A plant that welds and tests steel air tanks moves them by hand between fixtures. It already owns a pneumatic manipulator arm and needs a hand-guided pneumatic gripper to hang under it, so that one operator can lift and steer an upright tank. Tanks have no lifting lugs and a smooth, dry shell.

There is spatter and dust, and no electric supply at the arm's end. The arm takes air signals for up, down and brake, returns one when nothing hangs on it, and brakes when air fails. A tank must never drop through air failure or one mistaken hand movement, and no lift may start before the grip is sound. An emergency stop is required.

Operators also hang a leak-test cap on the tool: 80 mm body, 100 mm rim, 20 mm side hose. One spare mounting place is wanted.

The maker is a small welding and machine shop, building ten such tools a year. It cannot pay for moulds, dies or patterns, and one fitter assembles each tool.

| Need | Target or limit |
|---|---|
| Tank | 68 kg, 180 to 230 mm diameter |
| Proof load | 85 kg |
| Slip load, full air | 3 × tank weight |
| Slip load when lifting is first allowed | 2 × tank weight |
| Hold after air failure | 10 min |
| Tank axis ahead of flange axis | at least 650 mm |
| Grip below flange | at least 600 mm |
| Hands to tank axis | at least 0.9 m |
| Moment at flange | at most 750 N m |
| Tool mass | at most 55 kg |
| Hand force | 200 N on one grip; 750 N at mid-handle |
| Handle setting, no tools | 25° sideways, 12° tilt, each way |
| Arm flange | four M12 on 116 mm circle, 63 mm spigot, 8 mm dowel |
| Air | 6 bar, 7 bar peak |
| Parking post | 200 mm square, 70 mm tall, on a 300 mm square pedestal 1 m high |
| Works cost | under €9,000 |

---

**How hard to squeeze**

The tank weighs 68 × 9.81 = 667 N and hangs by friction alone. Two flat pads would let it roll out sideways, so one jaw gets a shallow vee and the other stays flat. With flanks at 15°, the vee's contact force is 1/cos 15° = 1.035 times the squeeze. I assume a friction of 0.6 for rubber on dry steel. Three times the weight then needs 3 × 667 / (0.6 × 2.035) = 1,639 N.

An air cylinder suits the only supply there is. A 63 mm bore with a 16 mm rod, pulling, has 2,916 mm² and gives 1,750 N at 6 bar. A 50 mm bore with the same rod would give 1,057 N, which is too little. The structure is sized for 7 bar, or 2,041 N.

**One jaw moves**

Two moving jaws would centre the tank, but need a second guide and a link between them. The operator can steer the tool to the tank, so one jaw is fixed. The cylinder lies under the cross beam and closes the jaws by pulling, which keeps it between its two attachments. A rod end at each end keeps misalignment out of the rod.

Fully open, the flat pad stands 259 mm from the vee's corner and 245 mm from the vee pad's front edge, so a 230 mm tank enters with 15 mm to spare. A 180 mm tank needs 183 mm between the flat pad and the corner. An 80 mm stroke would reach it with only 4 mm left for pad wear; 100 mm leaves 24 mm.

**The offset pull on the guide**

The pads squeeze 214 mm ahead of the cylinder's line and 97 mm above it. That puts 1,750 × 0.214 = 375 N m and 1,750 × 0.097 = 170 N m on the moving jaw's guide. A plain slide as long as the 124 mm carriage would see about 3 kN at each end. At a friction of 0.15 it would lose 0.9 kN, half the grip. I therefore buy a size 35 roller guide, with an estimated margin of 2.5 still to be confirmed. Its rail bears on a milled lip and is held by seven M8 screws. The carriage stays at least 15 mm inside the rail's ends.

**Reaching the tank without overloading the arm**

A column hangs from the flange, a boom runs forward from its foot, and the beam crosses the boom's tip. The tank's axis comes 760 mm ahead of the flange's, and the grip 674 mm below it. The tank alone makes 667 × 0.76 = 507 N m. With the tool's own weight I estimate 620 N m.

The column is 76.2 mm square tube with a 3.2 mm wall. At that moment it sees about 35 MPa, even across its holes. An aluminium frame would be lighter, but the arm allows 55 kg and the cost limit favours welded S235 tube and laser-cut plate. Castings would need patterns.

**Machine only what must line up**

Welding pulls plates out of true. The top flange, the boom-to-beam joint and the fixed jaw's seat are therefore faced after welding, with 0.5 mm taken off 12 mm plates. The two head joints also have dowels, because they set the jaws' alignment. The column's foot needs no machined face: eight M8 jack screws level the boom and four M10 screws hold it. This saves a set-up on a large weldment.

The fixed jaw is 25 mm plate. Across its front screws it sees 2,041 × 182 mm over about 7,750 mm³, or 48 MPa. The moving blade is 15 mm plate with two ribs. The rubber is bonded to screwed steel backings, over the screws' heads. A worn pad is cut off and a new one bonded in its place.

**A handle that stays where it is set**

The bar stands 495 mm behind the column's axis. At full swing the nearest hand is still 1.1 m from the tank's axis.

A 200 N push on one grip acts up to 0.416 m from the swing pivot, which makes 83 N m. A hand knob can press the brake with about 4.4 kN. A flat disc of 40 mm mean radius would hold only 0.28 × 4,400 × 0.04 = 49 N m. An 18° cone divides that by (sin 18° + 0.28 cos 18°) and holds 86 N m. Since tan 18° is 0.325, above the friction, the cone frees itself. Its ring is turned phenolic.

Tilt uses a slit clamp with a lever. It must hold 28 N m with a grip swept fully back, and I estimate 40 N m. Screws in slots stop the swing at 30° and the tilt at 15°, each way.

Somebody leaning on the middle of the bar with 750 N bends the inner arm at its root with 329 N m, giving about 100 MPa in S235. The grips end in ball joints, set once with a key to suit the operator's wrists.

**Air logic that will not drop a tank**

A pilot-operated check valve sits directly in the cylinder's rod-side port. On the valve plate it would hold nothing if a tube were cut. A shrouded bleed button frees a tank by intent.

A sequence valve reports "gripped" at 5 bar. The squeeze is then 1,458 N and the slip load 2.7 times the weight. Up works only with that signal. The arm's "unloaded" signal doesn't pass it, because a tank that still stands on the floor counts as "unloaded" too. Up would then start under a loose grip and stop only once weight came on the tool. Release needs a paddle under one hand, a button under the other, and "unloaded". The emergency stop vents the tool's supply and the arm's brake sets.

All valves are bought. The main units share one plate on the column's side, and the hand valves are M10 × 1 cartridges in milled aluminium blocks at the grips.

**Tubes past moving joints**

Two 6 mm tubes run to the cylinder in a 16 mm conduit along column and boom. Nine 4 mm tubes run to the grips in a 42 mm conduit. It passes under the swing axis, so its length hardly changes. Three of them cross behind the bar in a thin conduit and hang in slack loops at its ends.

**Parking, the test cap and the spare place**

A loop 230 by 232 mm inside drops over the parking post. It is bent as two U-shaped halves, because a closed loop would strike the press brake's ram. An open ring of 88 mm bore with a 30 mm gap takes the test cap and its hose. The column carries two welded mounting pads: the rear one holds the handle and the front one is spare.

**Putting it together**

The weldments are machined and coated first. The boom is bolted on and levelled. Carriage, moving jaw, rail and fixed jaw are built up on the beam, which is then dowelled to the boom. The cylinder follows, then the handle, its valve blocks, the valve plate and the tubes. The cylinder comes off with two M12 screws and each valve unit from the front with two M4 screws.

**Check against the brief**

- Tank diameter: met. The jaws take 160 to 240 mm.
- Slip load: 3.2 times the weight at 6 bar and 2.7 when lifting is first allowed. The second meets its target of 2 by calculation, the first isn't shown to keep 3, and both are to be tested. At full air only 111 N of squeeze is in hand, which the drag of the cylinder's seals could use up, and the pads' friction is assumed. Oil on a shell would eat the margin. If the test falls short, the cylinder needs a larger bore.
- Proof load of 85 kg: to be tested on each tool.
- Hold after air failure: to be tested. It depends on leakage past the check valve and the seals.
- No drop through one mistaken hand movement: met by the circuit. Release needs both hands and "unloaded", and the bleed button needs a key.
- No lift before a sound grip: met by the circuit, which passes Up on "gripped" alone. Empty jaws closed to the end of their stroke also reach 5 bar, so the bare tool can still be raised, but the operator must first back it off the tank and close it.
- Reach 760 mm (least 650), grip 674 mm below the flange (600), hands 1.1 m away (0.9): met.
- Flange moment 620 N m and mass 48 kg: estimates inside their limits, to be tested by weighing. With the 85 kg proof load the moment is about 634 + 113 = 747 N m, too close to 750 N m to call met. If weighing shows more, the boom must be shortened. The tool is front-heavy, the price of its reach.
- Hand force of 200 N: to be tested. The swing brake has only 3 N m in hand, and each ball must hold 200 × 0.165 = 33 N m by friction. The cone must be widened if it slips, and the balls' hold worked out from their screws.
- Leaning load of 750 N: to be tested. The inner arm has room, and the pivot's tongue is estimated at 114 MPa.
- Handle settings of 30° and 15°, for 25° and 12°: met.
- Arm flange (four M12 on 116 mm, 63 mm bore, 8 mm dowel hole), air supply (cylinder and valves rated at least 8 bar), parking post (at least 15 mm free on each side), test cap (80 mm body passes, 100 mm rim rests), spare place and emergency stop: met.
- Spatter and dust: not shown. Rod and carriage have wipers, but the rail lies open and the conduits are plastic. Their covers must be settled before release.
- Works cost: not costed, and still to be priced. Stock tube, laser-cut plate, bought air parts, the unmachined foot joint and the absence of dedicated tooling serve it.

design.py (build123d, millimetres) builds the pieces and their assembly, and ends with product, the parts list, where each made piece names the folder of its shop programs. Its other words: bodies: what moves as one, the first standing still; joins: how the copies of a body hold; joints: a tree, each at 0 in the pose drawn; after: joints that move first; holds_by: the pair that keeps a setting, or hand, or load; stops: copies that meet at the end of a range; followers: pushed along until they touch; springs: their two ends; cables: drawn only; order: each copy with the way it comes from, and how far; show: about six seconds of the product at work; stands: false if it is held, hung or bolted down; mounted: what a wall, door or bench holds; comes_out: pulls right out; part_of: the larger machine; carries: the load of its use; yearly: how many are made in a year; spec: the ratings, loads, sizes and flows of such a product; drives: what moves each axis; tools: tool points with their payload. Part 1 of 3:

FILE: design.py
"""Hand-guided pneumatic tank gripper for a manipulator arm, rated 68 kg."""

from math import acos, atan2, cos, degrees, hypot, radians, sin, sqrt, tan

from build123d import *


LEFT, RIGHT, FRONT, BACK, DOWN, UP = (-1, 0, 0), (1, 0, 0), (0, -1, 0), (0, 1, 0), (0, 0, -1), (0, 0, 1)
ON_FLOOR = (Align.CENTER, Align.CENTER, Align.MIN)
SIDES = (-1, 1)


def corners(x, y):
    return [(i * x, j * y) for i in SIDES for j in SIDES]


def circle_of(radius, angles):
    return [(radius * cos(radians(a)), radius * sin(radians(a))) for a in angles]


# ---------------------------------------------------------------- sizes
# Heights count from the boom's centre line; x and y from the column's axis.
PLATE, HEAVY_PLATE, CAP_SHEET = 12, 15, 3
LEAD_IN = 0.5
FACING = 0.5  # comes off a bolted face after welding
FACED = PLATE - FACING
PITCH = {4: 0.7, 5: 0.8, 6: 1, 8: 1.25, 10: 1.5, 12: 1.75}  # ISO metric coarse
TAP_DRILL = {4: 3.3, 5: 4.2, 6: 5, 8: 6.8, 10: 8.5, 12: 10.2}
CLEAR = {4: 4.5, 5: 5.5, 6: 6.6, 8: 9, 10: 11, 12: 13.5}
CBORE = {4: 8, 5: 9.5, 8: 15}
WASHER = {8: (8.4, 16, 1.6), 10: (10.5, 20, 2), 12: (13, 20, 2)}  # ISO 7089; M12: ISO 7092
DOWEL, DOWEL_L, DOWEL_SEAT = 8, 20, 10  # ISO 2338
PIN_PRESS = 0.02  # a pin's tight hole is reamed so much under size
DOWEL_TIGHT, DOWEL_SLIP = DOWEL - PIN_PRESS, DOWEL + 0.05
CSK_M4 = 9  # ISO 10642

# Column and boom
COLUMN_WALL, BOOM_WALL, TUBE_R = 3.2, 4, 8
COLUMN, COLUMN_L = 76.2, 600
BOOM_W, BOOM_H, BOOM_REAR = 50.8, 76.2, 63
FLANGE, FLANGE_R = 127, 10
COLUMN_WINDOW, PAD_WINDOW, BOOM_WINDOW = (64, 64, 6), (32, 76, 6), (38, 62, 6)  # open the plates into their tubes
FOOT_BOLTS = corners(50, 50)
JACK_SCREWS = corners(26, 51) + corners(51, 26)  # level the boom
JACK_L = 25
FOOT_Z = BOOM_H / 2 + PLATE
COLUMN_Z = FOOT_Z + PLATE
TOP_FLANGE_D, TOP_PCD, TOP_PILOT = 146, 116, 63  # meets the host arm's swivel and takes its spigot
TOP_BOLTS = circle_of(TOP_PCD / 2, (0, 90, 180, 270))
TOP_DOWEL = circle_of(TOP_PCD / 2, (20,))
MOUNT_W, MOUNT_H, MOUNT_T, MOUNT_R, MOUNT_Z = 50.8, 101.6, 10, 12, 161
MOUNT_BOLTS = [(0, s * 39.5) for s in SIDES]
MOUNT_SPARES = circle_of(19.5, (0, 90, 180, 270))
LOOP_W, LOOP_L, LOOP_H, LOOP_T, LOOP_R, LOOP_Z = 238, 240, 76, 4, 20, -9
RING_X, RING_Z, RING_OUTER, RING_INNER, RING_T = 106, 301, 60, 44, 5
RING_NECK, RING_LEG, RING_BEND_R, RING_GAP, RING_GAP_ANGLE, RING_TIP_R = 52, 68, 8.5, 30, 150, 3
RING_REACH = RING_X - COLUMN / 2
RING_NECK_END = RING_REACH - RING_T - RING_BEND_R
RING_SCREWS = [(s * 14, -45) for s in SIDES]

# Head, beam and guide
JAW_H = 101.6
HEAD_Y, HEAD_W, HEAD_R = -510, 98, 10
VENT = 24  # lets the air out of a welded tube
HEAD_BOLTS = corners(38.5, 40.5)
HEAD_DOWELS = [(s * 39, 0) for s in SIDES]
HEAD_WINDOW = (56, 34, 8)  # the head plate is welded to the beam inside it too
BOOM_TIP = HEAD_Y + 2 * FACED
BEAM, BEAM_WALL, BEAM_R, BEAM_LEFT, BEAM_RIGHT = 50.8, 4, 7.2, -226, 81
BEAM_Y = HEAD_Y - BEAM / 2
SEAT_L, SEAT_W, SEAT_T, SEAT_LIP = 290, 44, 13, 3  # ends a cutter's run-out short of the beam plate
RAIL_L, RAIL_W, RAIL_H, RAIL_LEFT = 273, 34, 30.2, -224  # size 35 roller rail
RAIL_PITCH, RAIL_END, RAIL_CBORE, RAIL_CBORE_DEPTH = 40, 20, 14, 12
RAIL_BOLTS = [(RAIL_END + k * RAIL_PITCH, 0) for k in range(7)]
RAIL_Y = HEAD_Y - BEAM - SEAT_T
CARRIAGE_X, CARRIAGE_L, CARRIAGE_W, CARRIAGE_H = -144.5, 79, 100, 48  # flanged size 35 block
CARRIAGE_BODY, CARRIAGE_FLANGE, CARRIAGE_LIFT, END_CAP_L = 68, 13, 6.5, 22.5
CARRIAGE_BOLTS = corners(31, 41)
CARRIAGE_MIDDLE_BOLTS, MIDDLE_GRIP = [(s * 26, 0) for s in SIDES], 12  # low heads, sunk in the roof of the rail's channel
CARRIAGE_HOLE = 8.6  # the core of the block's six M10 threads, through which M8 screws pass from behind

# Cylinder, bought whole: 63 bore, 100 stroke
BORE, STROKE, ROD_D = 63, 100, 16
SUPPLY_BAR, PEAK_BAR = 6, 7
BARREL_D, BARREL_L = 70, 150
CAP, CAP_CORNER, FRONT_CAP_T, REAR_CAP_T = 82, 2, 24, 35
SPIGOT_D, SPIGOT_L = 62.9, 8
SPIGOT_GROOVE = (59.8, 2.5, 5.2)  # diameter, from, to: for an O-ring 60 x 2
REAR_BOSS_D, REAR_BOSS_H, REAR_THREAD = 30, 5, 23
TIE_RODS = corners(31, 31)
TIE_D, TIE_IN_CAP, TIE_OUT, TIE_THREAD, TIE_CHAMFER = 8, 18, 14, 22, 0.8
TIE_L = TIE_IN_CAP + BARREL_L + REAR_CAP_T + TIE_OUT
PORT_D, PORT_PITCH, PORT_DRILL, PORT_DEPTH = 16.66, 1.337, 15.25, 11  # G3/8
DUCT_D, DUCT_DEPTH, PASSAGE_D, PASSAGE_R = 8, 23, 6, 21.5
BUSH_D, BUSH_PRESS, BUSH_L, COLLAR_D, COLLAR_L, COLLAR_SEAT = 28, 0.05, 37, 32, 4, 32.4
BUSH_GROOVE = (24.8, 12, 14.7)  # for an O-ring 24 x 2
SEAL_W, ROD_SEAL_GROOVE, WIPER_GROOVE = 4.5, (22, 22, 27), (20, 31, 34)
PISTON_D = 62.4
BUMPER, BUMPER_PROUD = (20, 32, 3), 1  # a polyurethane ring in each face of the piston
PISTON_L = BARREL_L - 2 * SPIGOT_L - STROKE
PISTON_SEAL_GROOVES = [(53, 4, 9), (53, 25, 30)]
WEAR_GROOVE, MAGNET_GROOVE = (60, 11, 17.2), (56, 19, 23)
ROD_SOCKET, SOCKET_GROOVE = 15, (19.2, 6, 8.7)  # for an O-ring 16 x 2
PISTON_CBORE_DEPTH = 10
ROD_PLAY, ROD_THREAD, ROD_TAP, ROD_FLATS, ROD_FLAT_L = 0.1, 23, 19, 13, 6
EYE_D, EYE_W, EYE_BALL, EYE_BALL_W = 32, 12, 22.2, 16  # ISO 12240-4, size 12
EYE_FEMALE, EYE_MALE, EYE_ENGAGED = 50, 54, 16
FRONT_EYE_X, REAR_EYE_X, CYLINDER_Z = -268, 149, -97
ROD_START = -BARREL_L / 2 + SPIGOT_L + ROD_SOCKET
ROD_L = ROD_START - FRONT_EYE_X - EYE_FEMALE + EYE_ENGAGED

# Moving jaw
DRIVE_SEAT = 2  # milled after welding, down to a shoulder for the carriage's reference edge
MIDDLE_THREAD = 10
DRIVE_Y = RAIL_Y - CARRIAGE_H + DRIVE_SEAT
DRIVE_RIGHT, DRIVE_CHAMFER, LOBE_R = 60, 16, 20  # from the carriage's middle
LOBE = (FRONT_EYE_X - CARRIAGE_X, CYLINDER_Z)
DRIVE_SHOULDER, DRIVE_SHOULDER_R, DRIVE_WAIST, DRIVE_WAIST_R = -54, 22, (-74, -12), 110
DRIVE_HEEL, DRIVE_HEEL_R = 15, 80
BOSS_D, BOSS_L, BOSS_THREAD = 26, 66, 20
BOSS_SOCKET, BOSS_PRESS = 12, 0.04  # the boss is pressed into the plate before it is welded
CYLINDER_Y = DRIVE_Y + BOSS_L + EYE_BALL_W / 2
BLADE_X, BLADE_L, TIP_R = CARRIAGE_X + CARRIAGE_BOLTS[0][0] + HEAVY_PLATE / 2, 162, 6
RUN_OUT = 8  # room in the blade's root for the taps that come through the drive plate
BLADE_Y = DRIVE_Y - HEAVY_PLATE
RIB_W, RIB_L, RIB_T, RIB_NOSE, RIB_Z = 59, 48, 10, 5, 21
BACKING_T, RUBBER_T, PAD_H, PAD_R = 4, 4, 98, 4
FLAT_PAD_L, FLAT_PAD_AT = 80, 120
FLAT_PAD_SCREWS = corners(23, 40)  # the rubber is bonded over their heads

# Fixed jaw
JAW_X, JAW_Y, JAW_L, JAW_T = BEAM_RIGHT + FACED, -490, 325, 25
JAW_BOLTS = [(x, s * 39) for x in (12, 88) for s in SIDES]
JAW_DOWELS = [(10, 0), (56, 0)]
JAW_CBORE_DEPTH = 12
BEAM_PLATE_L, BEAM_PLATE_R = 100, 4
BEAM_WINDOW, BEAM_WINDOW_AT = (26, 38, 6), (33, 0)  # opens into the beam
VEE_HALF, VEE_ANGLE = 55, 15
VEE_X, VEE_DEPTH = JAW_L - VEE_HALF, VEE_HALF * tan(radians(VEE_ANGLE))
VEE_WING, VEE_R = 55, 10
VEE_ROOT_R = 10  # under the pad
VEE_SCREWS = [(x, s * 40) for x in (16, 46) for s in SIDES]
EAR_EYE, EAR_R, EAR_CORNER = (REAR_EYE_X - JAW_X - JAW_T, CYLINDER_Z), 16, 44
EAR_Y = CYLINDER_Y - EYE_BALL_W / 2

# Handle arm
ARM, ARM_R, ARM_PLATE_T, ARM_Z = 38.1, 4.2, 8, 148
INNER_WALL, OUTER_WALL = 2.1, 3
ARM_Y = COLUMN / 2 + MOUNT_T + ARM_PLATE_T
PIVOT_Y, PIVOT_OVERHANG, SWING_SET, SWING = 300, 30, 3, 30
PIN_D, PIN_PLAY, PIN_L, PIN_HEAD_D, PIN_HEAD_H, PIN_THREAD = 25, 0.05, 92, 30, 10, 24
DISC_D, DISC_T, DISC_FLOOR = 90, 16, 7
# Cone brake: 5 N m on the knob press it with 4.4 kN, and at friction 0.28 it holds 86 N m or more
CONE_D, CONE_ANGLE, CONE_GAP, FRICTION_T, FRICTION_BORE, GLUE_PLAY = 82, 18, 2, 9, 70, 0.1
HUB_FLANGE_D, HUB_FLANGE_T, HUB_D, HUB_L, HUB_BORE, HUB_BUSH_L = 84, 13, 36, 47, 28, 30
KEEPER_Z, PIN_GROOVE_D, PIN_GROOVE_W = 37, 19, 7  # a screw in the hub runs in the pin's groove and keeps the handle on without the knob
STOP_RADIUS, STOP_SLOT = 29, 8.6  # arc slot that ends the swing
TONGUE_T, TONGUE_R, TONGUE_L, TONGUE_W, TONGUE_TAPER = HEAVY_PLATE, 34, 105, 30, 75
DISC_Z = ARM_Z + ARM / 2
HUB_Z = DISC_Z + DISC_FLOOR + CONE_GAP
TONGUE_Z = HUB_Z + HUB_FLANGE_T
BAR_Y, BAR_Z, OUTER_ARM_START = 195, TONGUE_Z - ARM / 2, 50  # y from the pivot
KNOB_COLLAR_T, KNOB_SET, LEVER_SET = 8, 62, 15
THRUST_BEARING = (10.1, 24, 4)  # AXK 1024 between two AS 1024 washers
KNOB_Z = HUB_Z + HUB_L + KNOB_COLLAR_T + THRUST_BEARING[2]
SLACKEN, KNOB_TURNS, LEVER_TURNS = 90, 11, 12  # the turn that frees a clamp, and the turns that take its screw out

# Handlebar
BAR_D, BAR_WALL, BAR_PLAY = 25.4, 5, 0.06
CLAMP_W, CLAMP_H, CLAMP_NOSE, CLAMP_R, CLAMP_SLIT = 50, 48, 22, 10, 2
TANG_L, TANG_TOP, TANG_PLAY, TANG_CHAMFER = 94, 15, 0.4, 1  # fills the arm's bore but for the room that its upper leg needs
TANG_W, TANG_BOTTOM = ARM - 2 * OUTER_WALL - TANG_PLAY, OUTER_WALL - ARM / 2
TANG_RELIEF_L, TANG_RELIEF = 8, 1.2  # the chamfers run out into it
LEVER_Y, LEVER_HOLE = -52, 16
TANG_SCREWS = [(s * 9, y) for y in (-38, -86) for s in SIDES]
TILT, TILT_SLOT_W, TILT_HEAD = 15, 9, (8.5, 5)  # slot that ends the tilt
TILT_SLOT_L = 2 * ((BAR_D / 2 + TILT_HEAD[1]) * sin(radians(TILT)) + TILT_HEAD[0] / 2 * cos(radians(TILT)))
BALL_X, BALL_D, BALL_GAP, BALL_FLAT = 158, 32, 1, 12
CUP_D, CUP_L, CUP_NOSE_D, CUP_DOME, CUP_FLOOR, CUP_HOLE, CUP_PIN_Z, CUP_PIN_D, CUP_PIN_L = 54, 42, 34, 22, 18.5, 14, -27, 5, 50
CUP_SCREWS, CUP_THREAD = circle_of(21.5, (60, 180, 300)), 12
BALL_CAP_L, BALL_CAP_R, BALL_CAP_SEAT, BALL_SLOT_W = 18, 11, 8, 22
NECK_D, NECK_L, STUD_THREAD, STUD_RELIEF_D, STUD_RELIEF_L = 18, 36, 22, 9.4, 4
GRIP_SWEEP, GRIP_PITCH = 33, (-4, 2)
SWEEP_RANGE = (-4, 59)  # from the end of the cap's slot to the cup's rim
GRIP_FLATS, GRIP_FLAT_L, GRIP_FLAT_AT = 19, 10, 3  # for the spanner
GRIP_BAR_D, GRIP_BAR_END, GRIP_BORE, GRIP_D, GRIP_L, GRIP_END, GRIP_FREE_BORE = 22, 223, 22.2, 30, 125, 5, 21.2

# Valve blocks
BLOCK_W, VALVE_ROWS = 50, (-13, 13)
CAVITY_M, CAVITY_PITCH, CAVITY_THREAD = 10, 1, 6  # stepped cavity of an M10 x 1 cartridge
CHAMBER_D, CHAMBER_DEPTH, OUTLET_DEPTH = CAVITY_M - CAVITY_PITCH, 11, 8.5
SEAL_BORE, SEAL_LEAD_ANGLE, CAVITY_DEPTH, GALLERY_DEPTH = 7, 60, 20, 17.5
AIR_DRILL, FITTING_THREAD, GALLERY_L = 4.2, 6, BLOCK_W / 2 + VALVE_ROWS[1]
PADDLE_BLOCK_L, PADDLE_BLOCK_H, SLOT_W, SLOT_FLOOR, PADDLE_VALVE_X = 50, 41, 16.6, 22, 25
PADDLE_W, PADDLE_T, PADDLE_FLAT, PADDLE_TIP, PADDLE_RISE, PADDLE_BEND_R, PADDLE_EYE_R, PADDLE_CURL = 16, 2, 46, 48, 36, 4, 3.15, 270
PADDLE_TIP_W, PADDLE_TIP_R, VALVE_STROKE = 12, 4, 4.5  # the narrow tips stand 14 apart, so that a thumb finds one
PADDLE_NECK = (30, 42)  # where the blade narrows, back from its end
PADDLE_PIN_D, PADDLE_PIN_L, HINGE_AT = 6, BLOCK_W, (8, 27.6)
PADDLE_Z = HINGE_AT[1] + PADDLE_EYE_R
KEEPER_AT = (35, PADDLE_Z + PADDLE_T + PADDLE_PIN_D / 2)
BLOCK_SCREW_X, BLOCK_SCREW_SEAT, BLOCK_THREAD = 43, 7, 10
SPRING_WIRE, SPRING_D, SPRING_COILS, SPRING_FREE, SPRING_Z = 0.8, 8, 8, 26, BLOCK_SCREW_SEAT + 5  # stands on the block's screw; 3.5 to 7 N at the thumb
SPRING_L = PADDLE_Z - SPRING_Z
PADDLE_EDGE = (PADDLE_BLOCK_L - HINGE_AT[0], SLOT_FLOOR - HINGE_AT[1])
PADDLE_TRAVEL = round(90 + degrees(atan2(-PADDLE_EDGE[1], PADDLE_EDGE[0]) - acos(PADDLE_EYE_R / hypot(*PADDLE_EDGE))), 1)
SWITCH_AT, SWITCH_L, SWITCH_TOP, SWITCH_BOTTOM, SWITCH_VALVE_X = 52, 50, 22, -46, 36
LIFT_BLOCK_AT = 40
SWITCH_SET_SCREWS, SET_SCREW_L, BRACKET_SCREW_L = [(10, 0), (42, 0)], 10, 8
STAY_T, STAY_SCREWS, STAY_CLIP, STAY_W, STAY_SLOPE = 5, [(7, -20), (19, -20)], (-44, -87), 18, 6
BRACKET_AT, BRACKET_L, BRACKET_R, BRACKET_REACH, SHELF_TOP = 60, 40, 19, 88, -6
CLAMP_BLOCK_Y = 120

# Valve plate on the column's side, with all that it carries
PANEL_T, PANEL_Y, PANEL_Z, PANEL_R, PANEL_CUT = 6, (-108, 178), (455, 652), 10, 40
PANEL_SCREWS = [(s * 22, z) for s in SIDES for z in (490, 644)]
MAIN_VALVE_AT, GRIP_VALVE_AT, LOGIC_AT, CONNECTOR_AT, REGULATOR_AT, STOP_VALVE_AT = (-66, 555), (-48, 622), (0, 548), (70, 630), (120, 630), (158, 520)
UNIT_SCREWS = {MAIN_VALVE_AT: (18, 0), GRIP_VALVE_AT: (24, 0), LOGIC_AT: (-20, -26), CONNECTOR_AT: (23, 0), REGULATOR_AT: (14, 14), STOP_VALVE_AT: (0, 12)}
UNIT_BOLTS = [(y + s * dy, z + s * dz) for (y, z), (dy, dz) in UNIT_SCREWS.items() for s in SIDES]
UNIT_FLOOR = 4.5  # under the heads of a unit's screws, which go in from the front
PORT_L, PORT_H, TUBE_PITCH = 8, 9.5, 10
FEED_Z, OUTLET_Z = 596, (502, 508.5)  # where the 6 mm tubes to and from the main valve cross the plate
STOP_STROKE = 4

# Conduits and their clips; the two thin ones are smooth PVC sleeves with a wall of 1, so their bores are 14 and 10
HEAD_CONDUIT, HANDLE_CONDUIT, CROSS_CONDUIT, POWER_TUBE, SIGNAL_TUBE = 16, 42, 12, 6, 4
POWER_OFFSET, POWER_BEND, SIGNAL_BEND, SLACK_DROP = 3.1, 18, 15, 30
CLIP_WALL, CLIP_W, CLIP_TAB, CLIP_SCREW = 1.5, 12, 5, 9
BAND_W, BAND_AT = 5, 10  # a cable tie shuts the thick conduit's slit beside its lower clip
HEAD_CONDUIT_Y, HANDLE_CONDUIT_Y, PANEL_CLIP_Z = -10, 76, 470
PANEL_CLIPS = [(HEAD_CONDUIT_Y - HEAD_CONDUIT / 2 - CLIP_SCREW, PANEL_CLIP_Z), (HANDLE_CONDUIT_Y + HANDLE_CONDUIT / 2 + CLIP_SCREW, PANEL_CLIP_Z)]
COLUMN_CLIPS = [(-15, 290), (-19, 135)]
BOOM_CLIPS = [(-150, 9)]
TIE_X, TIE_REACH, TIE_W = 75, 34, 8  # hold the cross conduit behind the bar


# ---------------------------------------------------------------- features that many pieces share
def tapped(d, depth=None):
    """A chamfered thread at each current location: through, or blind with its tap drill three pitches deeper."""
    CounterSinkHole(d / 2, d / 2 + LEAD_IN, depth, 90)
    if depth:
        Hole(TAP_DRILL[d] / 2, depth + 3 * PITCH[d])


def reamed(d, depth=None):
    CounterSinkHole(d / 2, d / 2 + LEAD_IN, depth, 90)


def at_height(z, points):
    return Locations(*[(x, y, z) for x, y in points])


def facing(direction, *points):
    return Locations(*[Plane(p, z_dir=direction).location for p in points])


def half_section(points):
    """The half section (r, z) of a turned piece."""
    with BuildSketch(Plane.XZ) as section:
        Polygon(*points, align=None)
    return section.sketch


def groove(spec, open_at):
    diameter, start, end = spec
    return half_section([(diameter / 2, start), (open_at / 2, start), (open_at / 2, end), (diameter / 2, end)])


def bent_section(points, radius, thickness, plane):
    """Sheet that lies left of a bent line, with that radius along the line."""
    with BuildSketch(plane) as section:
        with BuildLine():
            FilletPolyline(*points, radius=radius)
            offset(amount=thickness, side=Side.LEFT)
        make_face()
    return section.sketch


def box_section(width, height, wall, radius):
    with BuildSketch() as section:
        RectangleRounded(width, height, radius)
        RectangleRounded(width - 2 * wall, height - 2 * wall, radius - wall, mode=Mode.SUBTRACT)
    return section.sketch


def tube_cap(width, height, radius):
    with BuildPart() as cap:
        with BuildSketch():
            RectangleRounded(width, height, radius)
        extrude(amount=CAP_SHEET)
    return cap.part


def nearest(vertices, *points):
    return [vertices.sort_by_distance(p)[0] for p in points]


# ---------------------------------------------------------------- column
MOUNT_HEIGHTS = (MOUNT_Z, ARM_Z)
COLUMN_THREADS = (
    [(4, LEFT, (-COLUMN / 2, y, RING_Z + z - COLUMN_Z)) for y, z in RING_SCREWS]
    + [(4, RIGHT, (COLUMN / 2, y, z - COLUMN_Z)) for y, z in PANEL_SCREWS + COLUMN_CLIPS]
)
COLUMN_RUN_OUTS = [  # for the taps that come through the mounting pads
    (CLEAR[d], (0, s, 0), (x, s * COLUMN / 2, z + y - COLUMN_Z))
    for s, z in zip(SIDES, MOUNT_HEIGHTS) for d, pattern in ((8, MOUNT_BOLTS), (5, MOUNT_SPARES)) for x, y in pattern
]


def make_column():
    with BuildPart() as column:
        extrude(box_section(COLUMN, COLUMN, COLUMN_WALL, TUBE_R), COLUMN_L)
        for d, side, point in COLUMN_THREADS + COLUMN_RUN_OUTS:
            with facing(side, point):
                Hole(d / 2, 2 * COLUMN_WALL)
    return column.part


def make_top_flange():
    with BuildPart() as flange:
        Cylinder(TOP_FLANGE_D / 2, FACED, align=ON_FLOOR)
        with Locations((0, 0, FACED)):
            reamed(TOP_PILOT)
        with at_height(FACED, TOP_BOLTS):
            tapped(12)
        with at_height(FACED, TOP_DOWEL):
            reamed(DOWEL_SLIP)
    return flange.part


def make_foot_flange():
    with BuildPart() as flange:
        with BuildSketch():
            RectangleRounded(FLANGE, FLANGE, FLANGE_R)
            RectangleRounded(*COLUMN_WINDOW, mode=Mode.SUBTRACT)
        extrude(amount=PLATE)
        with facing(DOWN, *FOOT_BOLTS):
            Hole(CLEAR[10] / 2)
        with facing(DOWN, *JACK_SCREWS):
            tapped(8)
    return flange.part


def make_mounting_pad():
    with BuildPart() as pad:
        with BuildSketch():
            RectangleRounded(MOUNT_W, MOUNT_H, MOUNT_R)
        extrude(amount=MOUNT_T)
        with at_height(MOUNT_T, MOUNT_BOLTS):
            tapped(8)
        with at_height(MOUNT_T, MOUNT_SPARES):
            tapped(5)
    return pad.part


def ring_outline(reach):
    """The open ring, and its neck out to that distance."""
    with BuildSketch() as outline:
        Circle(RING_OUTER)
        split(bisect_by=Plane.YZ.offset(RING_NECK_END), keep=Keep.BOTTOM)
        Rectangle(reach, RING_NECK, align=(Align.MIN, Align.CENTER))
        Circle(RING_INNER, mode=Mode.SUBTRACT)
        Rectangle(2 * RING_OUTER, RING_GAP, rotation=RING_GAP_ANGLE, align=(Align.MIN, Align.CENTER), mode=Mode.SUBTRACT)
        fillet(outline.vertices().filter_by(lambda v: v.X < 0), RING_TIP_R)
    return outline.sketch


def make_ring_holder():
    with BuildPart() as holder:
        extrude(ring_outline(RING_NECK_END), RING_T)
        leg = [(RING_NECK_END - RING_T, 0), (RING_REACH - RING_T, 0), (RING_REACH - RING_T, -RING_LEG)]
        extrude(bent_section(leg, RING_BEND_R, RING_T, Plane.XZ), RING_NECK / 2, both=True)
        with facing(RIGHT, *[(RING_REACH, y, z) for y, z in RING_SCREWS]):
            Hole(CLEAR[4] / 2, 2 * RING_T)
    return holder.part


# ---------------------------------------------------------------- boom
BOOM_L = BOOM_REAR - BOOM_TIP
BOOM_HOLES = [(4, RIGHT, (BOOM_W / 2, z, BOOM_REAR - y)) for y, z in BOOM_CLIPS]
LOOP_PATH = [(0, 0), (LOOP_W / 2, 0), (LOOP_W / 2, LOOP_L), (0, LOOP_L)]


def make_boom():
    with BuildPart() as boom:
        extrude(box_section(BOOM_W, BOOM_H, BOOM_WALL, TUBE_R), BOOM_L)
        for d, side, point in BOOM_HOLES:
            with facing(side, point):
                Hole(d / 2, 2 * BOOM_WALL)
    return boom.part


def make_boom_cap():
    return tube_cap(BOOM_W, BOOM_H, TUBE_R)


def make_boom_pad():
    with BuildPart() as pad:
        with BuildSketch():
            RectangleRounded(FLANGE, FLANGE, FLANGE_R)
            RectangleRounded(*PAD_WINDOW, mode=Mode.SUBTRACT)
        extrude(amount=PLATE)
        with at_height(PLATE, FOOT_BOLTS):
            tapped(10)
    return pad.part


def make_boom_plate():
    with BuildPart() as plate:
        with BuildSketch():
            RectangleRounded(HEAD_W, JAW_H, HEAD_R)
            RectangleRounded(*BOOM_WINDOW, mode=Mode.SUBTRACT)
        extrude(amount=FACED)
        with at_height(FACED, HEAD_BOLTS):
            Hole(CLEAR[10] / 2)
        with at_height(FACED, HEAD_DOWELS):
            reamed(DOWEL_SLIP)
    return plate.part


def make_dock_loop():
    """Half of the loop that drops over the parking dock."""
    with BuildPart() as loop:  # a closed loop would strike the brake's ram, so two halves are butt welded
        extrude(bent_section(LOOP_PATH, LOOP_R + LOOP_T, LOOP_T, Plane.XY), LOOP_H / 2, both=True)
    return loop.part


# ---------------------------------------------------------------- beam and guide
BEAM_RUN_OUTS = (  # for the tools that come through the rail seat and the head plate
    [(CLEAR[8], LEFT, (-BEAM / 2, 0, RAIL_LEFT + x - BEAM_LEFT)) for x, _ in RAIL_BOLTS]
    + [(CLEAR[8], RIGHT, (BEAM / 2, 0, x - BEAM_LEFT)) for x, _ in HEAD_DOWELS]
)


def make_beam():
    with BuildPart() as beam:
        extrude(box_section(BEAM, BEAM, BEAM_WALL, BEAM_R), BEAM_RIGHT - BEAM_LEFT)
        for d, side, point in BEAM_RUN_OUTS:
            with facing(side, point):
                Hole(d / 2, 2 * BEAM_WALL)
    return beam.part


def make_beam_cap():
    return tube_cap(BEAM, BEAM, BEAM_R)


def make_head_plate():
    with BuildPart() as plate:
        with BuildSketch():
            RectangleRounded(HEAD_W, JAW_H, HEAD_R)
            RectangleRounded(*HEAD_WINDOW, mode=Mode.SUBTRACT)
        extrude(amount=FACED)
        with at_height(FACED, HEAD_BOLTS):
            tapped(10)
        with at_height(FACED, HEAD_DOWELS):
            reamed(DOWEL_TIGHT)
    return plate.part


def make_beam_plate():
    with BuildPart() as plate:
        with BuildSketch():
            RectangleRounded(BEAM_PLATE_L, JAW_H, BEAM_PLATE_R, align=(Align.MIN, Align.CENTER))
            with Locations(BEAM_WINDOW_AT):
                RectangleRounded(*BEAM_WINDOW, mode=Mode.SUBTRACT)
        extrude(amount=FACED)
        with facing(DOWN, *JAW_BOLTS):
            tapped(8)
        with facing(DOWN, *JAW_DOWELS):
            reamed(DOWEL_TIGHT)
    return plate.part


def make_rail_seat():
    """The rail is pushed down onto the lip, which lines it up and takes the load."""
    with BuildPart() as seat:
        Box(SEAT_L, SEAT_W, SEAT_T + SEAT_LIP, align=(Align.MIN, Align.CENTER, Align.MIN))
        with Locations((0, -RAIL_W / 2, SEAT_T)):
            Box(SEAT_L, SEAT_W, SEAT_LIP, align=Align.MIN, mode=Mode.SUBTRACT)
        with at_height(SEAT_T, RAIL_BOLTS):
            tapped(8)
    return seat.part


def rail_section(play=0):
    half = [(RAIL_W / 2, 0), (RAIL_W / 2, 9), (12, 14), (12, 19), (RAIL_W / 2, 24), (RAIL_W / 2, 26.5), (13.3, RAIL_H)]
    with BuildSketch(Plane.YZ) as section:
        Polygon(*half, *[(-y, z) for y, z in reversed(half)], align=None)
        if play:
            offset(amount=play, kind=Kind.INTERSECTION)
    return section.sketch


def make_rail():
    with BuildPart() as rail:
        extrude(rail_section(), RAIL_L)
        with at_height(RAIL_H, RAIL_BOLTS):
            CounterBoreHole(CLEAR[8] / 2, RAIL_CBORE / 2, RAIL_CBORE_DEPTH)
    return rail.part


def make_carriage():
    with BuildPart() as carriage:
        with Locations((0, 0, CARRIAGE_LIFT)):
            Box(CARRIAGE_L, CARRIAGE_BODY, CARRIAGE_H - CARRIAGE_LIFT, align=ON_FLOOR)
        with Locations((0, 0, CARRIAGE_H - CARRIAGE_FLANGE)):
            Box(CARRIAGE_L, CARRIAGE_W, CARRIAGE_FLANGE, align=ON_FLOOR)
        extrude(rail_section(0.05), CARRIAGE_L, both=True, mode=Mode.SUBTRACT)
        with at_height(CARRIAGE_H, CARRIAGE_BOLTS):
            Hole(CARRIAGE_HOLE / 2)
        with facing(DOWN, *[(x, y, RAIL_H) for x, y in CARRIAGE_MIDDLE_BOLTS]):
            CounterBoreHole(CARRIAGE_HOLE / 2, CBORE[8] / 2, CARRIAGE_H - MIDDLE_GRIP - RAIL_H)
    return carriage.part


def make_carriage_end():
    """Roller return cap with its wiper, screws and grease plug."""
    with BuildPart() as end:
        with Locations((0, 0, CARRIAGE_LIFT)):
            Box(END_CAP_L, CARRIAGE_BODY, CARRIAGE_H - CARRIAGE_LIFT - 1, align=(Align.MIN, Align.CENTER, Align.MIN))
        chamfer(end.edges().filter_by(Axis.X), 3)
        extrude(rail_section(0.1), END_CAP_L, mode=Mode.SUBTRACT)
        with facing(RIGHT, (END_CAP_L, 0, 39), *[(END_CAP_L, s * 26, z) for s in SIDES for z in (15, 38)]):
            Cylinder(3, 2, align=ON_FLOOR)
    return end.part


# ---------------------------------------------------------------- jaws
def make_drive_plate():
    top, lobe = JAW_H / 2, Vector(LOBE)
    heel, waist = Vector(DRIVE_HEEL, -top), Vector(DRIVE_WAIST)

    def tangent(point, side):
        spoke = point - lobe
        return lobe + spoke.normalized().rotate(Axis.Z, side * degrees(acos(LOBE_R / spoke.length))) * LOBE_R

    with BuildPart() as plate:
        with BuildSketch() as outline:
            with BuildLine():
                Polyline(tangent(heel, -1), heel, (DRIVE_RIGHT, -top), (DRIVE_RIGHT, top), (DRIVE_SHOULDER, top), waist, tangent(waist, 1))
                ThreePointArc(tangent(waist, 1), lobe + lobe.normalized() * LOBE_R, tangent(heel, -1))
            make_face()
            chamfer(outline.vertices().group_by(Axis.X)[-1], DRIVE_CHAMFER)
            fillet(nearest(outline.vertices(), (DRIVE_SHOULDER, top)), DRIVE_SHOULDER_R)
            fillet(nearest(outline.vertices(), waist), DRIVE_WAIST_R)
            fillet(nearest(outline.vertices(), heel), DRIVE_HEEL_R)
        extrude(amount=HEAVY_PLATE)
        with Locations((0, -CARRIAGE_W / 2, 0)):
            Box(3 * JAW_H, 2 * JAW_H, DRIVE_SEAT, align=(Align.CENTER, Align.MIN, Align.MIN), mode=Mode.SUBTRACT)
        with facing(DOWN, *[(x, y, DRIVE_SEAT) for x, y in CARRIAGE_BOLTS]):
            tapped(8)
        with facing(DOWN, *[(x, y, DRIVE_SEAT) for x, y in CARRIAGE_MIDDLE_BOLTS]):  # the tap stops short of the blade
            tapped(8, MIDDLE_THREAD)
        with facing(DOWN, LOBE):
            Hole(BOSS_D / 2, BOSS_SOCKET)
        chamfer(plate.edges().group_by(Axis.Z)[0].sort_by_distance(LOBE)[0], LEAD_IN)
    return plate.part


BLADE_RUN_OUTS = [(0, y, HEAVY_PLATE / 2) for _, y in CARRIAGE_BOLTS[:2]]


def make_blade():
    with BuildPart() as blade:
        with BuildSketch() as outline:
            Rectangle(BLADE_L, JAW_H, align=(Align.MIN, Align.CENTER))
            fillet(outline.vertices().group_by(Axis.X)[-1], TIP_R)
        extrude(amount=HEAVY_PLATE)
        with at_height(HEAVY_PLATE, [(FLAT_PAD_AT + x, y) for x, y in FLAT_PAD_SCREWS]):
            tapped(4)
        with facing(LEFT, *BLADE_RUN_OUTS):
            Hole(CLEAR[8] / 2, RUN_OUT)
    return blade.part


def make_rib():
    with BuildPart() as rib:
        with BuildSketch():
            Polygon((RIB_NOSE, 0), (RIB_W, 0), (RIB_W, RIB_NOSE), (RIB_NOSE, RIB_L), (0, RIB_L), (0, RIB_NOSE), align=None)
        extrude(amount=RIB_T)
    return rib.part


def make_boss():
    """Its socket shares the cylinder's bending with a 5 mm fillet weld all round."""
    with BuildPart() as boss:
        with Locations((0, 0, -BOSS_SOCKET)):
            Cylinder((BOSS_D + BOSS_PRESS) / 2, BOSS_SOCKET + BOSS_L, align=ON_FLOOR)
        chamfer(boss.edges().filter_by(GeomType.CIRCLE), 2 * LEAD_IN)
        with Locations((0, 0, BOSS_L)):
            tapped(12, BOSS_THREAD)
    return boss.part


def make_flat_backing():
    with BuildPart() as backing:
        with BuildSketch():
            RectangleRounded(FLAT_PAD_L, PAD_H, PAD_R)
        extrude(amount=BACKING_T)
        with at_height(BACKING_T, FLAT_PAD_SCREWS):
            CounterSinkHole(CLEAR[4] / 2, CSK_M4 / 2, None, 90)
    return backing.part


def make_flat_pad():
    with BuildPart() as pad:
        with BuildSketch():
            RectangleRounded(FLAT_PAD_L, PAD_H, PAD_R)
        extrude(amount=RUBBER_T)
    return pad.part


# The vee's front flank, in the jaw's coordinates: x runs to the tip, z into the gap.
VEE_FLANK = Location((VEE_X, 0, JAW_T - VEE_DEPTH), (0, -VEE_ANGLE, 0))


def make_fixed_jaw():
    with BuildPart() as jaw:
        with BuildSketch() as outline:
            Rectangle(JAW_L, JAW_H, align=(Align.MIN, Align.CENTER))
            fillet(outline.vertices().group_by(Axis.X)[-1], TIP_R)
            fillet(outline.vertices().group_by(Axis.X)[0], BEAM_PLATE_R)
        extrude(amount=JAW_T)
        with BuildSketch(Plane.XZ) as waste:
            Polygon((VEE_X - VEE_HALF, JAW_T), (VEE_X, JAW_T - VEE_DEPTH), (JAW_L, JAW_T), align=None)
            fillet(waste.vertices().group_by(Axis.Y)[0], VEE_ROOT_R)
            Polygon((VEE_X, 0), (JAW_L, 0), (JAW_L, VEE_DEPTH), align=None)
        extrude(amount=JAW_H, both=True, mode=Mode.SUBTRACT)
        with facing(DOWN, *JAW_BOLTS):
            CounterBoreHole(CLEAR[8] / 2, CBORE[8] / 2, JAW_CBORE_DEPTH)
        with at_height(JAW_T, JAW_DOWELS):
            reamed(DOWEL_SLIP, DOWEL_SEAT + 2)
        with Locations(*[VEE_FLANK * Pos(x, y) for x, y in VEE_SCREWS]):
            tapped(4)
    return jaw.part


def vee_path(wing):
    return [(-wing * cos(radians(2 * VEE_ANGLE)), wing * sin(radians(2 * VEE_ANGLE))), (0, 0), (wing, 0)]


VEE_SETBACK = BACKING_T * tan(radians(VEE_ANGLE))


def make_vee_backing():
    with BuildPart() as backing:
        extrude(bent_section(vee_path(VEE_WING), VEE_R + RUBBER_T + BACKING_T, BACKING_T, Plane.XZ), PAD_H / 2, both=True)
        with at_height(BACKING_T, VEE_SCREWS):
            CounterSinkHole(CLEAR[4] / 2, CSK_M4 / 2, None, 90)
    return backing.part


def make_vee_pad():
    with BuildPart() as pad:
        extrude(bent_section(vee_path(VEE_WING - VEE_SETBACK), VEE_R + RUBBER_T, RUBBER_T, Plane.XZ), PAD_H / 2, both=True)
    return pad.part


def make_cylinder_ear():
    x, y = EAR_EYE
    throat = x - EAR_R
    with BuildPart() as ear:
        with BuildSketch() as outline:
            with BuildLine():
                Polyline((throat, -JAW_H / 2 - throat), (throat, y))
                ThreePointArc((throat, y), (x, y - EAR_R), (x + EAR_R, y))
                Polyline((x + EAR_R, y), (x + EAR_R, JAW_H / 2), (0, JAW_H / 2), (0, -JAW_H / 2))
                RadiusArc((0, -JAW_H / 2), (throat, -JAW_H / 2 - throat), throat)
            make_face()
            fillet(nearest(outline.vertices(), (x + EAR_R, JAW_H / 2)), EAR_CORNER)
        extrude(amount=PLATE, dir=UP)
        with facing(DOWN, EAR_EYE):
            tapped(12)
    return ear.part


# ---------------------------------------------------------------- cylinder
BARREL_LEAD = (0.6, 1.6)  # eases the seals in


def make_barrel():
    r, (wide, long) = BORE / 2, BARREL_LEAD
    with BuildPart() as barrel:
        revolve(half_section([(r + wide, 0), (BARREL_D / 2, 0), (BARREL_D / 2, BARREL_L), (r + wide, BARREL_L), (r, BARREL_L - long), (r, long)]))
    return barrel.part


def cylinder_cap(thickness):
    """A square cap with its spigot, O-ring groove, port and air passage."""
    top = thickness + SPIGOT_L
    with BuildPart() as cap:
        with BuildSketch():
            RectangleRounded(CAP, CAP, CAP_CORNER)
        extrude(amount=thickness)
        Cylinder(SPIGOT_D / 2, top, align=ON_FLOOR)
        chamfer(cap.edges().group_by(Axis.Z)[-1], LEAD_IN)
        root, start, end = SPIGOT_GROOVE
        revolve(groove((root, thickness + start, thickness + end), BARREL_D), mode=Mode.SUBTRACT)
        with facing(RIGHT, (CAP / 2, 0, thickness / 2)):
            CounterSinkHole(PORT_D / 2, PORT_D / 2 + LEAD_IN, PORT_DEPTH, 90)
            Hole(PORT_DRILL / 2, PORT_DEPTH + 3 * PORT_PITCH)
            Hole(DUCT_D / 2, DUCT_DEPTH)
        with Locations((PASSAGE_R, 0, top)):
            Hole(PASSAGE_D / 2, top - thickness / 2)
    return cap.part


def make_front_cap():
    with BuildPart() as cap:
        add(cylinder_cap(FRONT_CAP_T))
        with Locations((0, 0, FRONT_CAP_T + SPIGOT_L)):
            CounterBoreHole(BUSH_D / 2, COLLAR_SEAT / 2, COLLAR_L)
        with Locations((0, 0, FRONT_CAP_T + SPIGOT_L - COLLAR_L)):
            reamed(BUSH_D)
        with at_height(FRONT_CAP_T, TIE_RODS):
            tapped(TIE_D)
    return cap.part


def make_rear_cap():
    with BuildPart() as cap:
        add(cylinder_cap(REAR_CAP_T))
        with BuildSketch():
            Circle(REAR_BOSS_D / 2)
        extrude(amount=-REAR_BOSS_H)
        with facing(DOWN, (0, 0, -REAR_BOSS_H)):
            tapped(12, REAR_THREAD)
        with at_height(REAR_CAP_T, TIE_RODS):
            Hole(CLEAR[TIE_D] / 2)
    return cap.part


def make_rod_bush():
    r, c = (BUSH_D + BUSH_PRESS) / 2, LEAD_IN
    with BuildPart() as bush:
        revolve(half_section([(ROD_D / 2 + c, 0), (COLLAR_D / 2, 0), (COLLAR_D / 2, COLLAR_L), (r, COLLAR_L), (r, BUSH_L - 4 * c),
                              (r - c, BUSH_L), (ROD_D / 2 + c, BUSH_L), (ROD_D / 2, BUSH_L - c), (ROD_D / 2, c)]))
        for spec in (ROD_SEAL_GROOVE, WIPER_GROOVE):
            revolve(groove(spec, ROD_D - 1), mode=Mode.SUBTRACT)
        revolve(groove(BUSH_GROOVE, COLLAR_D), mode=Mode.SUBTRACT)
    return bush.part


BUMPER_HEIGHTS = (0, PISTON_L - BUMPER[2])


def make_piston():
    with BuildPart() as piston:
        with Locations((0, 0, BUMPER_PROUD)):
            Cylinder(PISTON_D / 2, PISTON_L - 2 * BUMPER_PROUD, align=ON_FLOOR)
        chamfer(piston.edges().filter_by(GeomType.CIRCLE), LEAD_IN)
        with Locations(*[(0, 0, z) for z in BUMPER_HEIGHTS]):
            add(make_ring(*BUMPER), mode=Mode.SUBTRACT)
        for spec in (*PISTON_SEAL_GROOVES, WEAR_GROOVE, MAGNET_GROOVE):
            revolve(groove(spec, BORE), mode=Mode.SUBTRACT)
        with facing(DOWN, (0, 0, BUMPER_PROUD)):
            reamed(ROD_D, ROD_SOCKET - BUMPER_PROUD)
        revolve(groove(SOCKET_GROOVE, ROD_D - 1), mode=Mode.SUBTRACT)
        with Locations((0, 0, PISTON_L)):
            CounterBoreHole(CLEAR[8] / 2, CBORE[8] / 2, PISTON_CBORE_DEPTH)
    return piston.part


ROD_SHOULDER = ROD_L - ROD_THREAD


def make_piston_rod():
    r, c = (ROD_D - ROD_PLAY) / 2, LEAD_IN
    with BuildPart() as rod:
        revolve(half_section([(0, 0), (r - c, 0), (r, 3 * c), (r, ROD_SHOULDER - 3 * c), (r - c, ROD_SHOULDER), (6, ROD_SHOULDER),
                              (6, ROD_L - 1), (5, ROD_L), (0, ROD_L)]))
        with facing(DOWN, (0, 0, 0)):
            tapped(8, ROD_TAP)
        with Locations(*[(s * (ROD_FLATS + ROD_D) / 2, 0, ROD_SHOULDER - ROD_FLAT_L) for s in SIDES]):
            Box(ROD_D, ROD_D, ROD_FLAT_L, align=ON_FLOOR, mode=Mode.SUBTRACT)
    return rod.part


def make_tie_rod():
    with BuildPart() as rod:
        Cylinder(TIE_D / 2, TIE_L, align=ON_FLOOR)
        chamfer(rod.edges().filter_by(GeomType.CIRCLE), TIE_CHAMFER)
    return rod.part


def make_u_seal(inner, outer, width):
    """Drawn free: its lips, toward +z, stand 0.4 over the groove's root and the face that it runs on."""
    a, b = inner / 2, outer / 2
    with BuildPart() as seal:
        revolve(half_section([(a, 0), (b - 0.2, 0), (b + 0.4, width), (b - 0.7, width), ((a + b) / 2, width / 2), (a + 0.7, width), (a - 0.4, width)]))
    return seal.part


def make_wiper():
    root, start, end = WIPER_GROOVE
    with BuildPart() as wiper:
        revolve(half_section([(ROD_D / 2 + 0.2, 0), (root / 2, 0), (root / 2, end - start), (ROD_D / 2 - 0.3, end - start)]))
    return wiper.part


def make_ring(inner, outer, height):
    with BuildPart() as ring:
        Cylinder(outer / 2, height, align=ON_FLOOR)
        Hole(inner / 2)
    return ring.part


def make_o_ring(bore, cord):
    with BuildPart() as ring:
        Torus((bore + cord) / 2, cord / 2)
    return ring.part


def make_rod_end(male):
    with BuildPart() as eye:
        Cylinder(EYE_D / 2, EYE_W)
        Sphere(EYE_BALL / 2)
        split(bisect_by=Plane.XY.offset(EYE_BALL_W / 2), keep=Keep.BOTTOM)
        split(bisect_by=Plane.XY.offset(-EYE_BALL_W / 2), keep=Keep.TOP)
        shank = [(0, 12), (5.5, 12), (6, 18), (6, EYE_MALE), (0, EYE_MALE)] if male else [
            (0, 12), (5.5, 12), (8.75, 20), (8.75, EYE_FEMALE - 6.5), (11, EYE_FEMALE - 6.5), (11, EYE_FEMALE), (6, EYE_FEMALE), (6, 28), (0, 28)]
        with BuildSketch():
            Polygon(*[(x, r) for r, x in shank], align=None)
        revolve(axis=Axis.X)
        Hole(6)
    return eye.part


PORT_VALVE_LEG, PORT_VALVE_LEVELS = 24, (16, 30)


def make_port_valve(height, bleed=False):
    """Banjo valve for a G3/8 port, with a 6 mm push-in leg and a 4 mm pilot leg toward +x."""
    main, pilot = PORT_VALVE_LEVELS
    with BuildPart() as valve:
        with BuildSketch():
            RegularPolygon(19 / 2, 6, major_radius=False)
        extrude(amount=5)
        with Locations((0, 0, -9)):
            Cylinder(PORT_D / 2, 9, align=ON_FLOOR)
        Cylinder(9.5, height, align=ON_FLOOR)
        if bleed:  # its button lies deep in a shroud, and is pressed with a key
            with Locations((0, 0, height)):
                Cylinder(7, 10, align=ON_FLOOR)
                Cylinder(4, 10, align=ON_FLOOR, mode=Mode.SUBTRACT)
                Cylinder(2.5, 4, align=ON_FLOOR)
        else:
            Cylinder(4.5, height + 10, align=ON_FLOOR)
        for level, d in ((main, POWER_TUBE), (pilot, SIGNAL_TUBE)):
            with facing(RIGHT, (0, 0, level)):
                Cylinder(d / 2 + 2.5, PORT_VALVE_LEG, align=ON_FLOOR)
                Cylinder(d / 2, PORT_VALVE_LEG, align=ON_FLOOR, mode=Mode.SUBTRACT)
        with Locations((0, 0, -9)):
            Cylinder(3.5, 9 + pilot + 3, align=ON_FLOOR, mode=Mode.SUBTRACT)
    return valve.part


# ---------------------------------------------------------------- handle arm
INNER_ARM_L = PIVOT_Y + PIVOT_OVERHANG - ARM_Y
OUTER_ARM_L = BAR_Y - CLAMP_NOSE - OUTER_ARM_START
LEVER_AT = -LEVER_Y - CLAMP_NOSE  # from the outer arm's mouth
OUTER_ARM_HOLES = [
    (LEVER_HOLE, BACK, (0, ARM / 2, LEVER_AT)),
    (CLEAR[8], FRONT, (0, -ARM / 2, LEVER_AT)),  # the lever's stud runs out into it as the clamp draws shut
    *[(CLEAR[6], FRONT, (x, -ARM / 2, -y - CLAMP_NOSE)) for x, y in TANG_SCREWS],
]
STOP_AT = (0, -STOP_RADIUS)
PIN_GROOVE = (PIN_GROOVE_D, *[HUB_Z + KEEPER_Z - (DISC_Z - ARM) + s * PIN_GROOVE_W / 2 for s in SIDES])


def cone_d(z):
    """The brake cone's diameter at that height over the disc's underside."""
    return CONE_D - 2 * (DISC_T - z) * tan(radians(CONE_ANGLE))


FRICTION_RIM = [(cone_d(HUB_Z - DISC_Z + z), z) for z in (0, FRICTION_T)]


def make_arm_plate():
    with BuildPart() as plate:
        with BuildSketch():
            RectangleRounded(MOUNT_W, MOUNT_H, MOUNT_R)
            with Locations(*MOUNT_BOLTS):
                Circle(CLEAR[8] / 2, mode=Mode.SUBTRACT)
            Circle(VENT / 2, mode=Mode.SUBTRACT)
        extrude(amount=ARM_PLATE_T)
    return plate.part


def make_inner_arm():
    with BuildPart() as arm:
        extrude(box_section(ARM, ARM, INNER_WALL, ARM_R), INNER_ARM_L)
        with facing(BACK, (0, ARM / 2, PIVOT_OVERHANG)):
            Hole(PIN_D / 2)
    return arm.part


def make_outer_arm():
    with BuildPart() as arm:
        extrude(box_section(ARM, ARM, OUTER_WALL, ARM_R), OUTER_ARM_L)
        for d, side, point in OUTER_ARM_HOLES:
            with facing(side, point):
                Hole(d / 2, 2 * OUTER_WALL)
    return arm.part


def make_arm_cap():
    return tube_cap(ARM, ARM, ARM_R)


def stop_slot():
    sweep = SWING - degrees((STOP_SLOT - 8) / 2 / STOP_RADIUS)
    with BuildSketch() as slot:
        with BuildLine(mode=Mode.PRIVATE):
            track = CenterArc((0, 0), STOP_RADIUS, -90 - sweep, 2 * sweep)
        SlotArc(track, STOP_SLOT)
    return slot.sketch


def make_pivot_disc():
    with BuildPart() as disc:
        Cylinder(DISC_D / 2, DISC_T, align=ON_FLOOR)
        chamfer(disc.edges().group_by(Axis.Z)[-1], 2 * LEAD_IN)
        revolve(half_section([(0, DISC_FLOOR), (cone_d(DISC_FLOOR) / 2, DISC_FLOOR), (CONE_D / 2, DISC_T), (0, DISC_T)]), mode=Mode.SUBTRACT)
        with facing(DOWN, (0, 0, 0)):
            reamed(PIN_D)
        extrude(stop_slot(), DISC_FLOOR, dir=UP, mode=Mode.SUBTRACT)
    return disc.part


def make_pivot_pin():
    r, c = (PIN_D - PIN_PLAY) / 2, 2 * LEAD_IN
    with BuildPart() as pin:
        revolve(half_section([(0, -PIN_HEAD_H), (PIN_HEAD_D / 2 - c, -PIN_HEAD_H), (PIN_HEAD_D / 2, c - PIN_HEAD_H), (PIN_HEAD_D / 2, 0),
                              (r, 0), (r, PIN_L - c), (r - c, PIN_L), (0, PIN_L)]))
        revolve(groove(PIN_GROOVE, PIN_D), mode=Mode.SUBTRACT)
        with Locations((0, 0, PIN_L)):
            tapped(10, PIN_THREAD)
    return pin.part


def make_friction_washer():
    with BuildPart() as washer:
        revolve(half_section([(FRICTION_BORE / 2, 0), *[(d / 2, z) for d, z in FRICTION_RIM], (FRICTION_BORE / 2, FRICTION_T)]))
    return washer.part

def make_pivot_hub():
    with BuildPart() as hub:
        Cylinder((FRICTION_BORE - GLUE_PLAY) / 2, FRICTION_T, align=ON_FLOOR)
        with Locations((0, 0, FRICTION_T)):
            Cylinder(HUB_FLANGE_D / 2, HUB_FLANGE_T - FRICTION_T, align=ON_FLOOR)
        Cylinder(HUB_D / 2, HUB_L, align=ON_FLOOR)
        chamfer(hub.edges().group_by(Axis.Z)[-1], 2 * LEAD_IN)
        chamfer(hub.edges().group_by(Axis.Z)[0], LEAD_IN)
        with Locations((0, 0, HUB_L)):
            reamed(HUB_BORE)
        with facing(DOWN, STOP_AT):
            tapped(8)
        with facing(BACK, (0, HUB_D / 2, KEEPER_Z)):
            Hole(5 / 2, HUB_D / 2)
    return hub.part


def make_knob_collar():
    with BuildPart() as collar:
        Cylinder(HUB_D / 2, KNOB_COLLAR_T, align=ON_FLOOR)
        chamfer(collar.edges().filter_by(GeomType.CIRCLE), 2 * LEAD_IN)
        Hole(CLEAR[10] / 2)
    return collar.part


def make_pivot_tongue():
    r = TONGUE_R
    with BuildPart() as tongue:
        with BuildSketch() as outline:
            Circle(r)
            Polygon((r * 0.8, r * 0.6), (TONGUE_W / 2, TONGUE_TAPER), (TONGUE_W / 2, TONGUE_L), (-TONGUE_W / 2, TONGUE_L),
                    (-TONGUE_W / 2, TONGUE_TAPER), (-r * 0.8, r * 0.6), align=None)
            with Locations(STOP_AT):
                Circle(9)
            fillet(outline.vertices().group_by(Axis.Y)[-1], TIP_R)
            Circle(HUB_D / 2 + 0.2, mode=Mode.SUBTRACT)
        extrude(amount=TONGUE_T)
        with at_height(TONGUE_T, [STOP_AT]):
            Hole(CLEAR[8] / 2)
    return tongue.part


def make_tee_knob():
    with BuildPart() as knob:
        with Locations((0, 0, 30)):
            Box(72, 20, 16)
        fillet(knob.edges(), 7)
        Cylinder(11, 26, align=ON_FLOOR)
        with Locations((0, 0, -30)):
            Cylinder(5, 30, align=ON_FLOOR)
    return knob.part


def make_clamp_lever():
    with BuildPart() as lever:
        with BuildSketch(Plane((0, 0, 18), x_dir=(cos(radians(20)), 0, sin(radians(20))), z_dir=(-sin(radians(20)), 0, cos(radians(20))))) as blade:
            Polygon((0, -5), (72, -9), (72, 9), (0, 5), align=None)
            fillet(blade.vertices().group_by(Axis.X)[-1], 7)
        extrude(amount=6)
        Cylinder(6.75, 14, align=ON_FLOOR)
        with Locations((0, 0, 12)):
            Cylinder(9, 17, align=ON_FLOOR)
        with Locations((0, 0, -30)):
            Cylinder(4, 30, align=ON_FLOOR)
    return lever.part


# ---------------------------------------------------------------- handlebar
BAR_L = 2 * (BALL_X - CUP_FLOOR)
BAR_PINS = [s * (BALL_X + CUP_PIN_Z) for s in SIDES]


def make_bar_clamp():
    """The lever draws the tang's free upper leg down, which squeezes the bar."""
    with BuildPart() as clamp:
        with BuildSketch(Plane.YZ) as head:
            with Locations((-CLAMP_NOSE, 0)):
                Rectangle(CLAMP_NOSE + CLAMP_H / 2, CLAMP_H, align=(Align.MIN, Align.CENTER))
            fillet(head.vertices().group_by(Axis.X)[-1], CLAMP_R)
        extrude(amount=CLAMP_W / 2, both=True)
        with Locations((0, -CLAMP_NOSE, TANG_BOTTOM)):
            Box(TANG_W, TANG_L - CLAMP_NOSE, TANG_TOP - TANG_BOTTOM, align=(Align.CENTER, Align.MAX, Align.MIN))
        chamfer(clamp.edges().filter_by(Axis.Y).group_by(Axis.Y)[0].group_by(Axis.Z)[0], TANG_CHAMFER)
        with Locations(*[(s * (TANG_W - TANG_RELIEF), -CLAMP_NOSE, 0) for s in SIDES]):
            Box(TANG_W, TANG_RELIEF_L, CLAMP_H, align=(Align.CENTER, Align.MAX, Align.CENTER), mode=Mode.SUBTRACT)
        with facing(RIGHT, (CLAMP_W / 2, 0, 0)):
            reamed(BAR_D)
        Box(CLAMP_W, TANG_L, CLAMP_SLIT, align=(Align.CENTER, Align.MAX, Align.CENTER), mode=Mode.SUBTRACT)
        with facing(DOWN, *[(x, y, TANG_BOTTOM) for x, y in TANG_SCREWS]):
            tapped(6, -TANG_BOTTOM + 1)
        with facing(DOWN, (0, LEVER_Y, TANG_BOTTOM)):
            tapped(8, -TANG_BOTTOM + 1)
        with Locations((0, LEVER_Y, TANG_TOP)):
            Hole(CLEAR[8] / 2, TANG_TOP)
        with BuildSketch(Plane.XZ):
            SlotOverall(TILT_SLOT_L, TILT_SLOT_W, rotation=90)
        extrude(amount=-CLAMP_H, mode=Mode.SUBTRACT)
    return clamp.part


def make_cross_bar():
    with BuildPart() as bar:
        Cylinder((BAR_D - BAR_PLAY) / 2, BAR_L)
        chamfer(bar.edges().filter_by(GeomType.CIRCLE), LEAD_IN)
        Hole(BAR_D / 2 - BAR_WALL)
        with facing(BACK, *[(0, BAR_D / 2, z) for z in BAR_PINS]):
            Hole(CUP_PIN_D / 2)
        with facing(RIGHT, (BAR_D / 2, 0, 0)):
            Hole(5 / 2, 2 * BAR_WALL)
    return bar.part


CUP_DOME_R = ((CUP_L - CUP_DOME) ** 2 + ((CUP_D - CUP_NOSE_D) / 2) ** 2) / (CUP_D - CUP_NOSE_D)


def make_ball_cup():
    with BuildPart() as cup:
        with BuildSketch(Plane.XZ):
            with BuildLine():
                Polyline((CUP_D / 2, -CUP_DOME), (CUP_D / 2, -BALL_GAP), (0, -BALL_GAP), (0, -CUP_L), (CUP_NOSE_D / 2, -CUP_L))
                RadiusArc((CUP_NOSE_D / 2, -CUP_L), (CUP_D / 2, -CUP_DOME), -CUP_DOME_R)
            make_face()
            Circle(BALL_D / 2, mode=Mode.SUBTRACT)
        revolve()
        Hole(CUP_HOLE / 2)
        with facing(DOWN, (0, 0, -CUP_L)):
            reamed(BAR_D, CUP_L - CUP_FLOOR)
        with at_height(-BALL_GAP, CUP_SCREWS):
            tapped(4, CUP_THREAD)
        with facing(BACK, (0, CUP_D / 2, CUP_PIN_Z)):
            Hole(CUP_PIN_D / 2)
    return cup.part


def make_ball_cap():
    with BuildPart() as cap:
        with BuildSketch(Plane.XZ) as section:
            with Locations((0, BALL_GAP)):
                Rectangle(CUP_D / 2, BALL_CAP_L - BALL_GAP, align=Align.MIN)
            fillet(nearest(section.vertices(), (CUP_D / 2, BALL_CAP_L)), BALL_CAP_R)
            Circle(BALL_D / 2, mode=Mode.SUBTRACT)
        revolve()
        with BuildSketch():
            SlotCenterPoint((CUP_D / 4, 0), (CUP_D / 2, 0), BALL_SLOT_W)
        extrude(amount=BALL_CAP_L, mode=Mode.SUBTRACT)
        with at_height(BALL_CAP_L, CUP_SCREWS):
            CounterBoreHole(CLEAR[4] / 2, CBORE[4] / 2, BALL_CAP_L - BALL_CAP_SEAT)
    return cap.part


STUD_HEEL, STUD_NECK, STUD_END = -sqrt(BALL_D**2 - BALL_FLAT**2) / 2, sqrt(BALL_D**2 - NECK_D**2) / 2, NECK_L + STUD_THREAD


def make_ball_stud():
    with BuildPart() as stud:
        with BuildSketch(Plane.XZ):
            with BuildLine():
                ThreePointArc((BALL_FLAT / 2, STUD_HEEL), (BALL_D / 2, 0), (NECK_D / 2, STUD_NECK))
                Polyline((NECK_D / 2, STUD_NECK), (NECK_D / 2, NECK_L), (6, NECK_L), (6, STUD_END - 1), (5, STUD_END), (0, STUD_END),
                         (0, STUD_HEEL), (BALL_FLAT / 2, STUD_HEEL))
            make_face()
        revolve()
        revolve(groove((STUD_RELIEF_D, NECK_L, NECK_L + STUD_RELIEF_L), NECK_D), mode=Mode.SUBTRACT)
    return stud.part


GRIP_BAR_L = GRIP_BAR_END - NECK_L
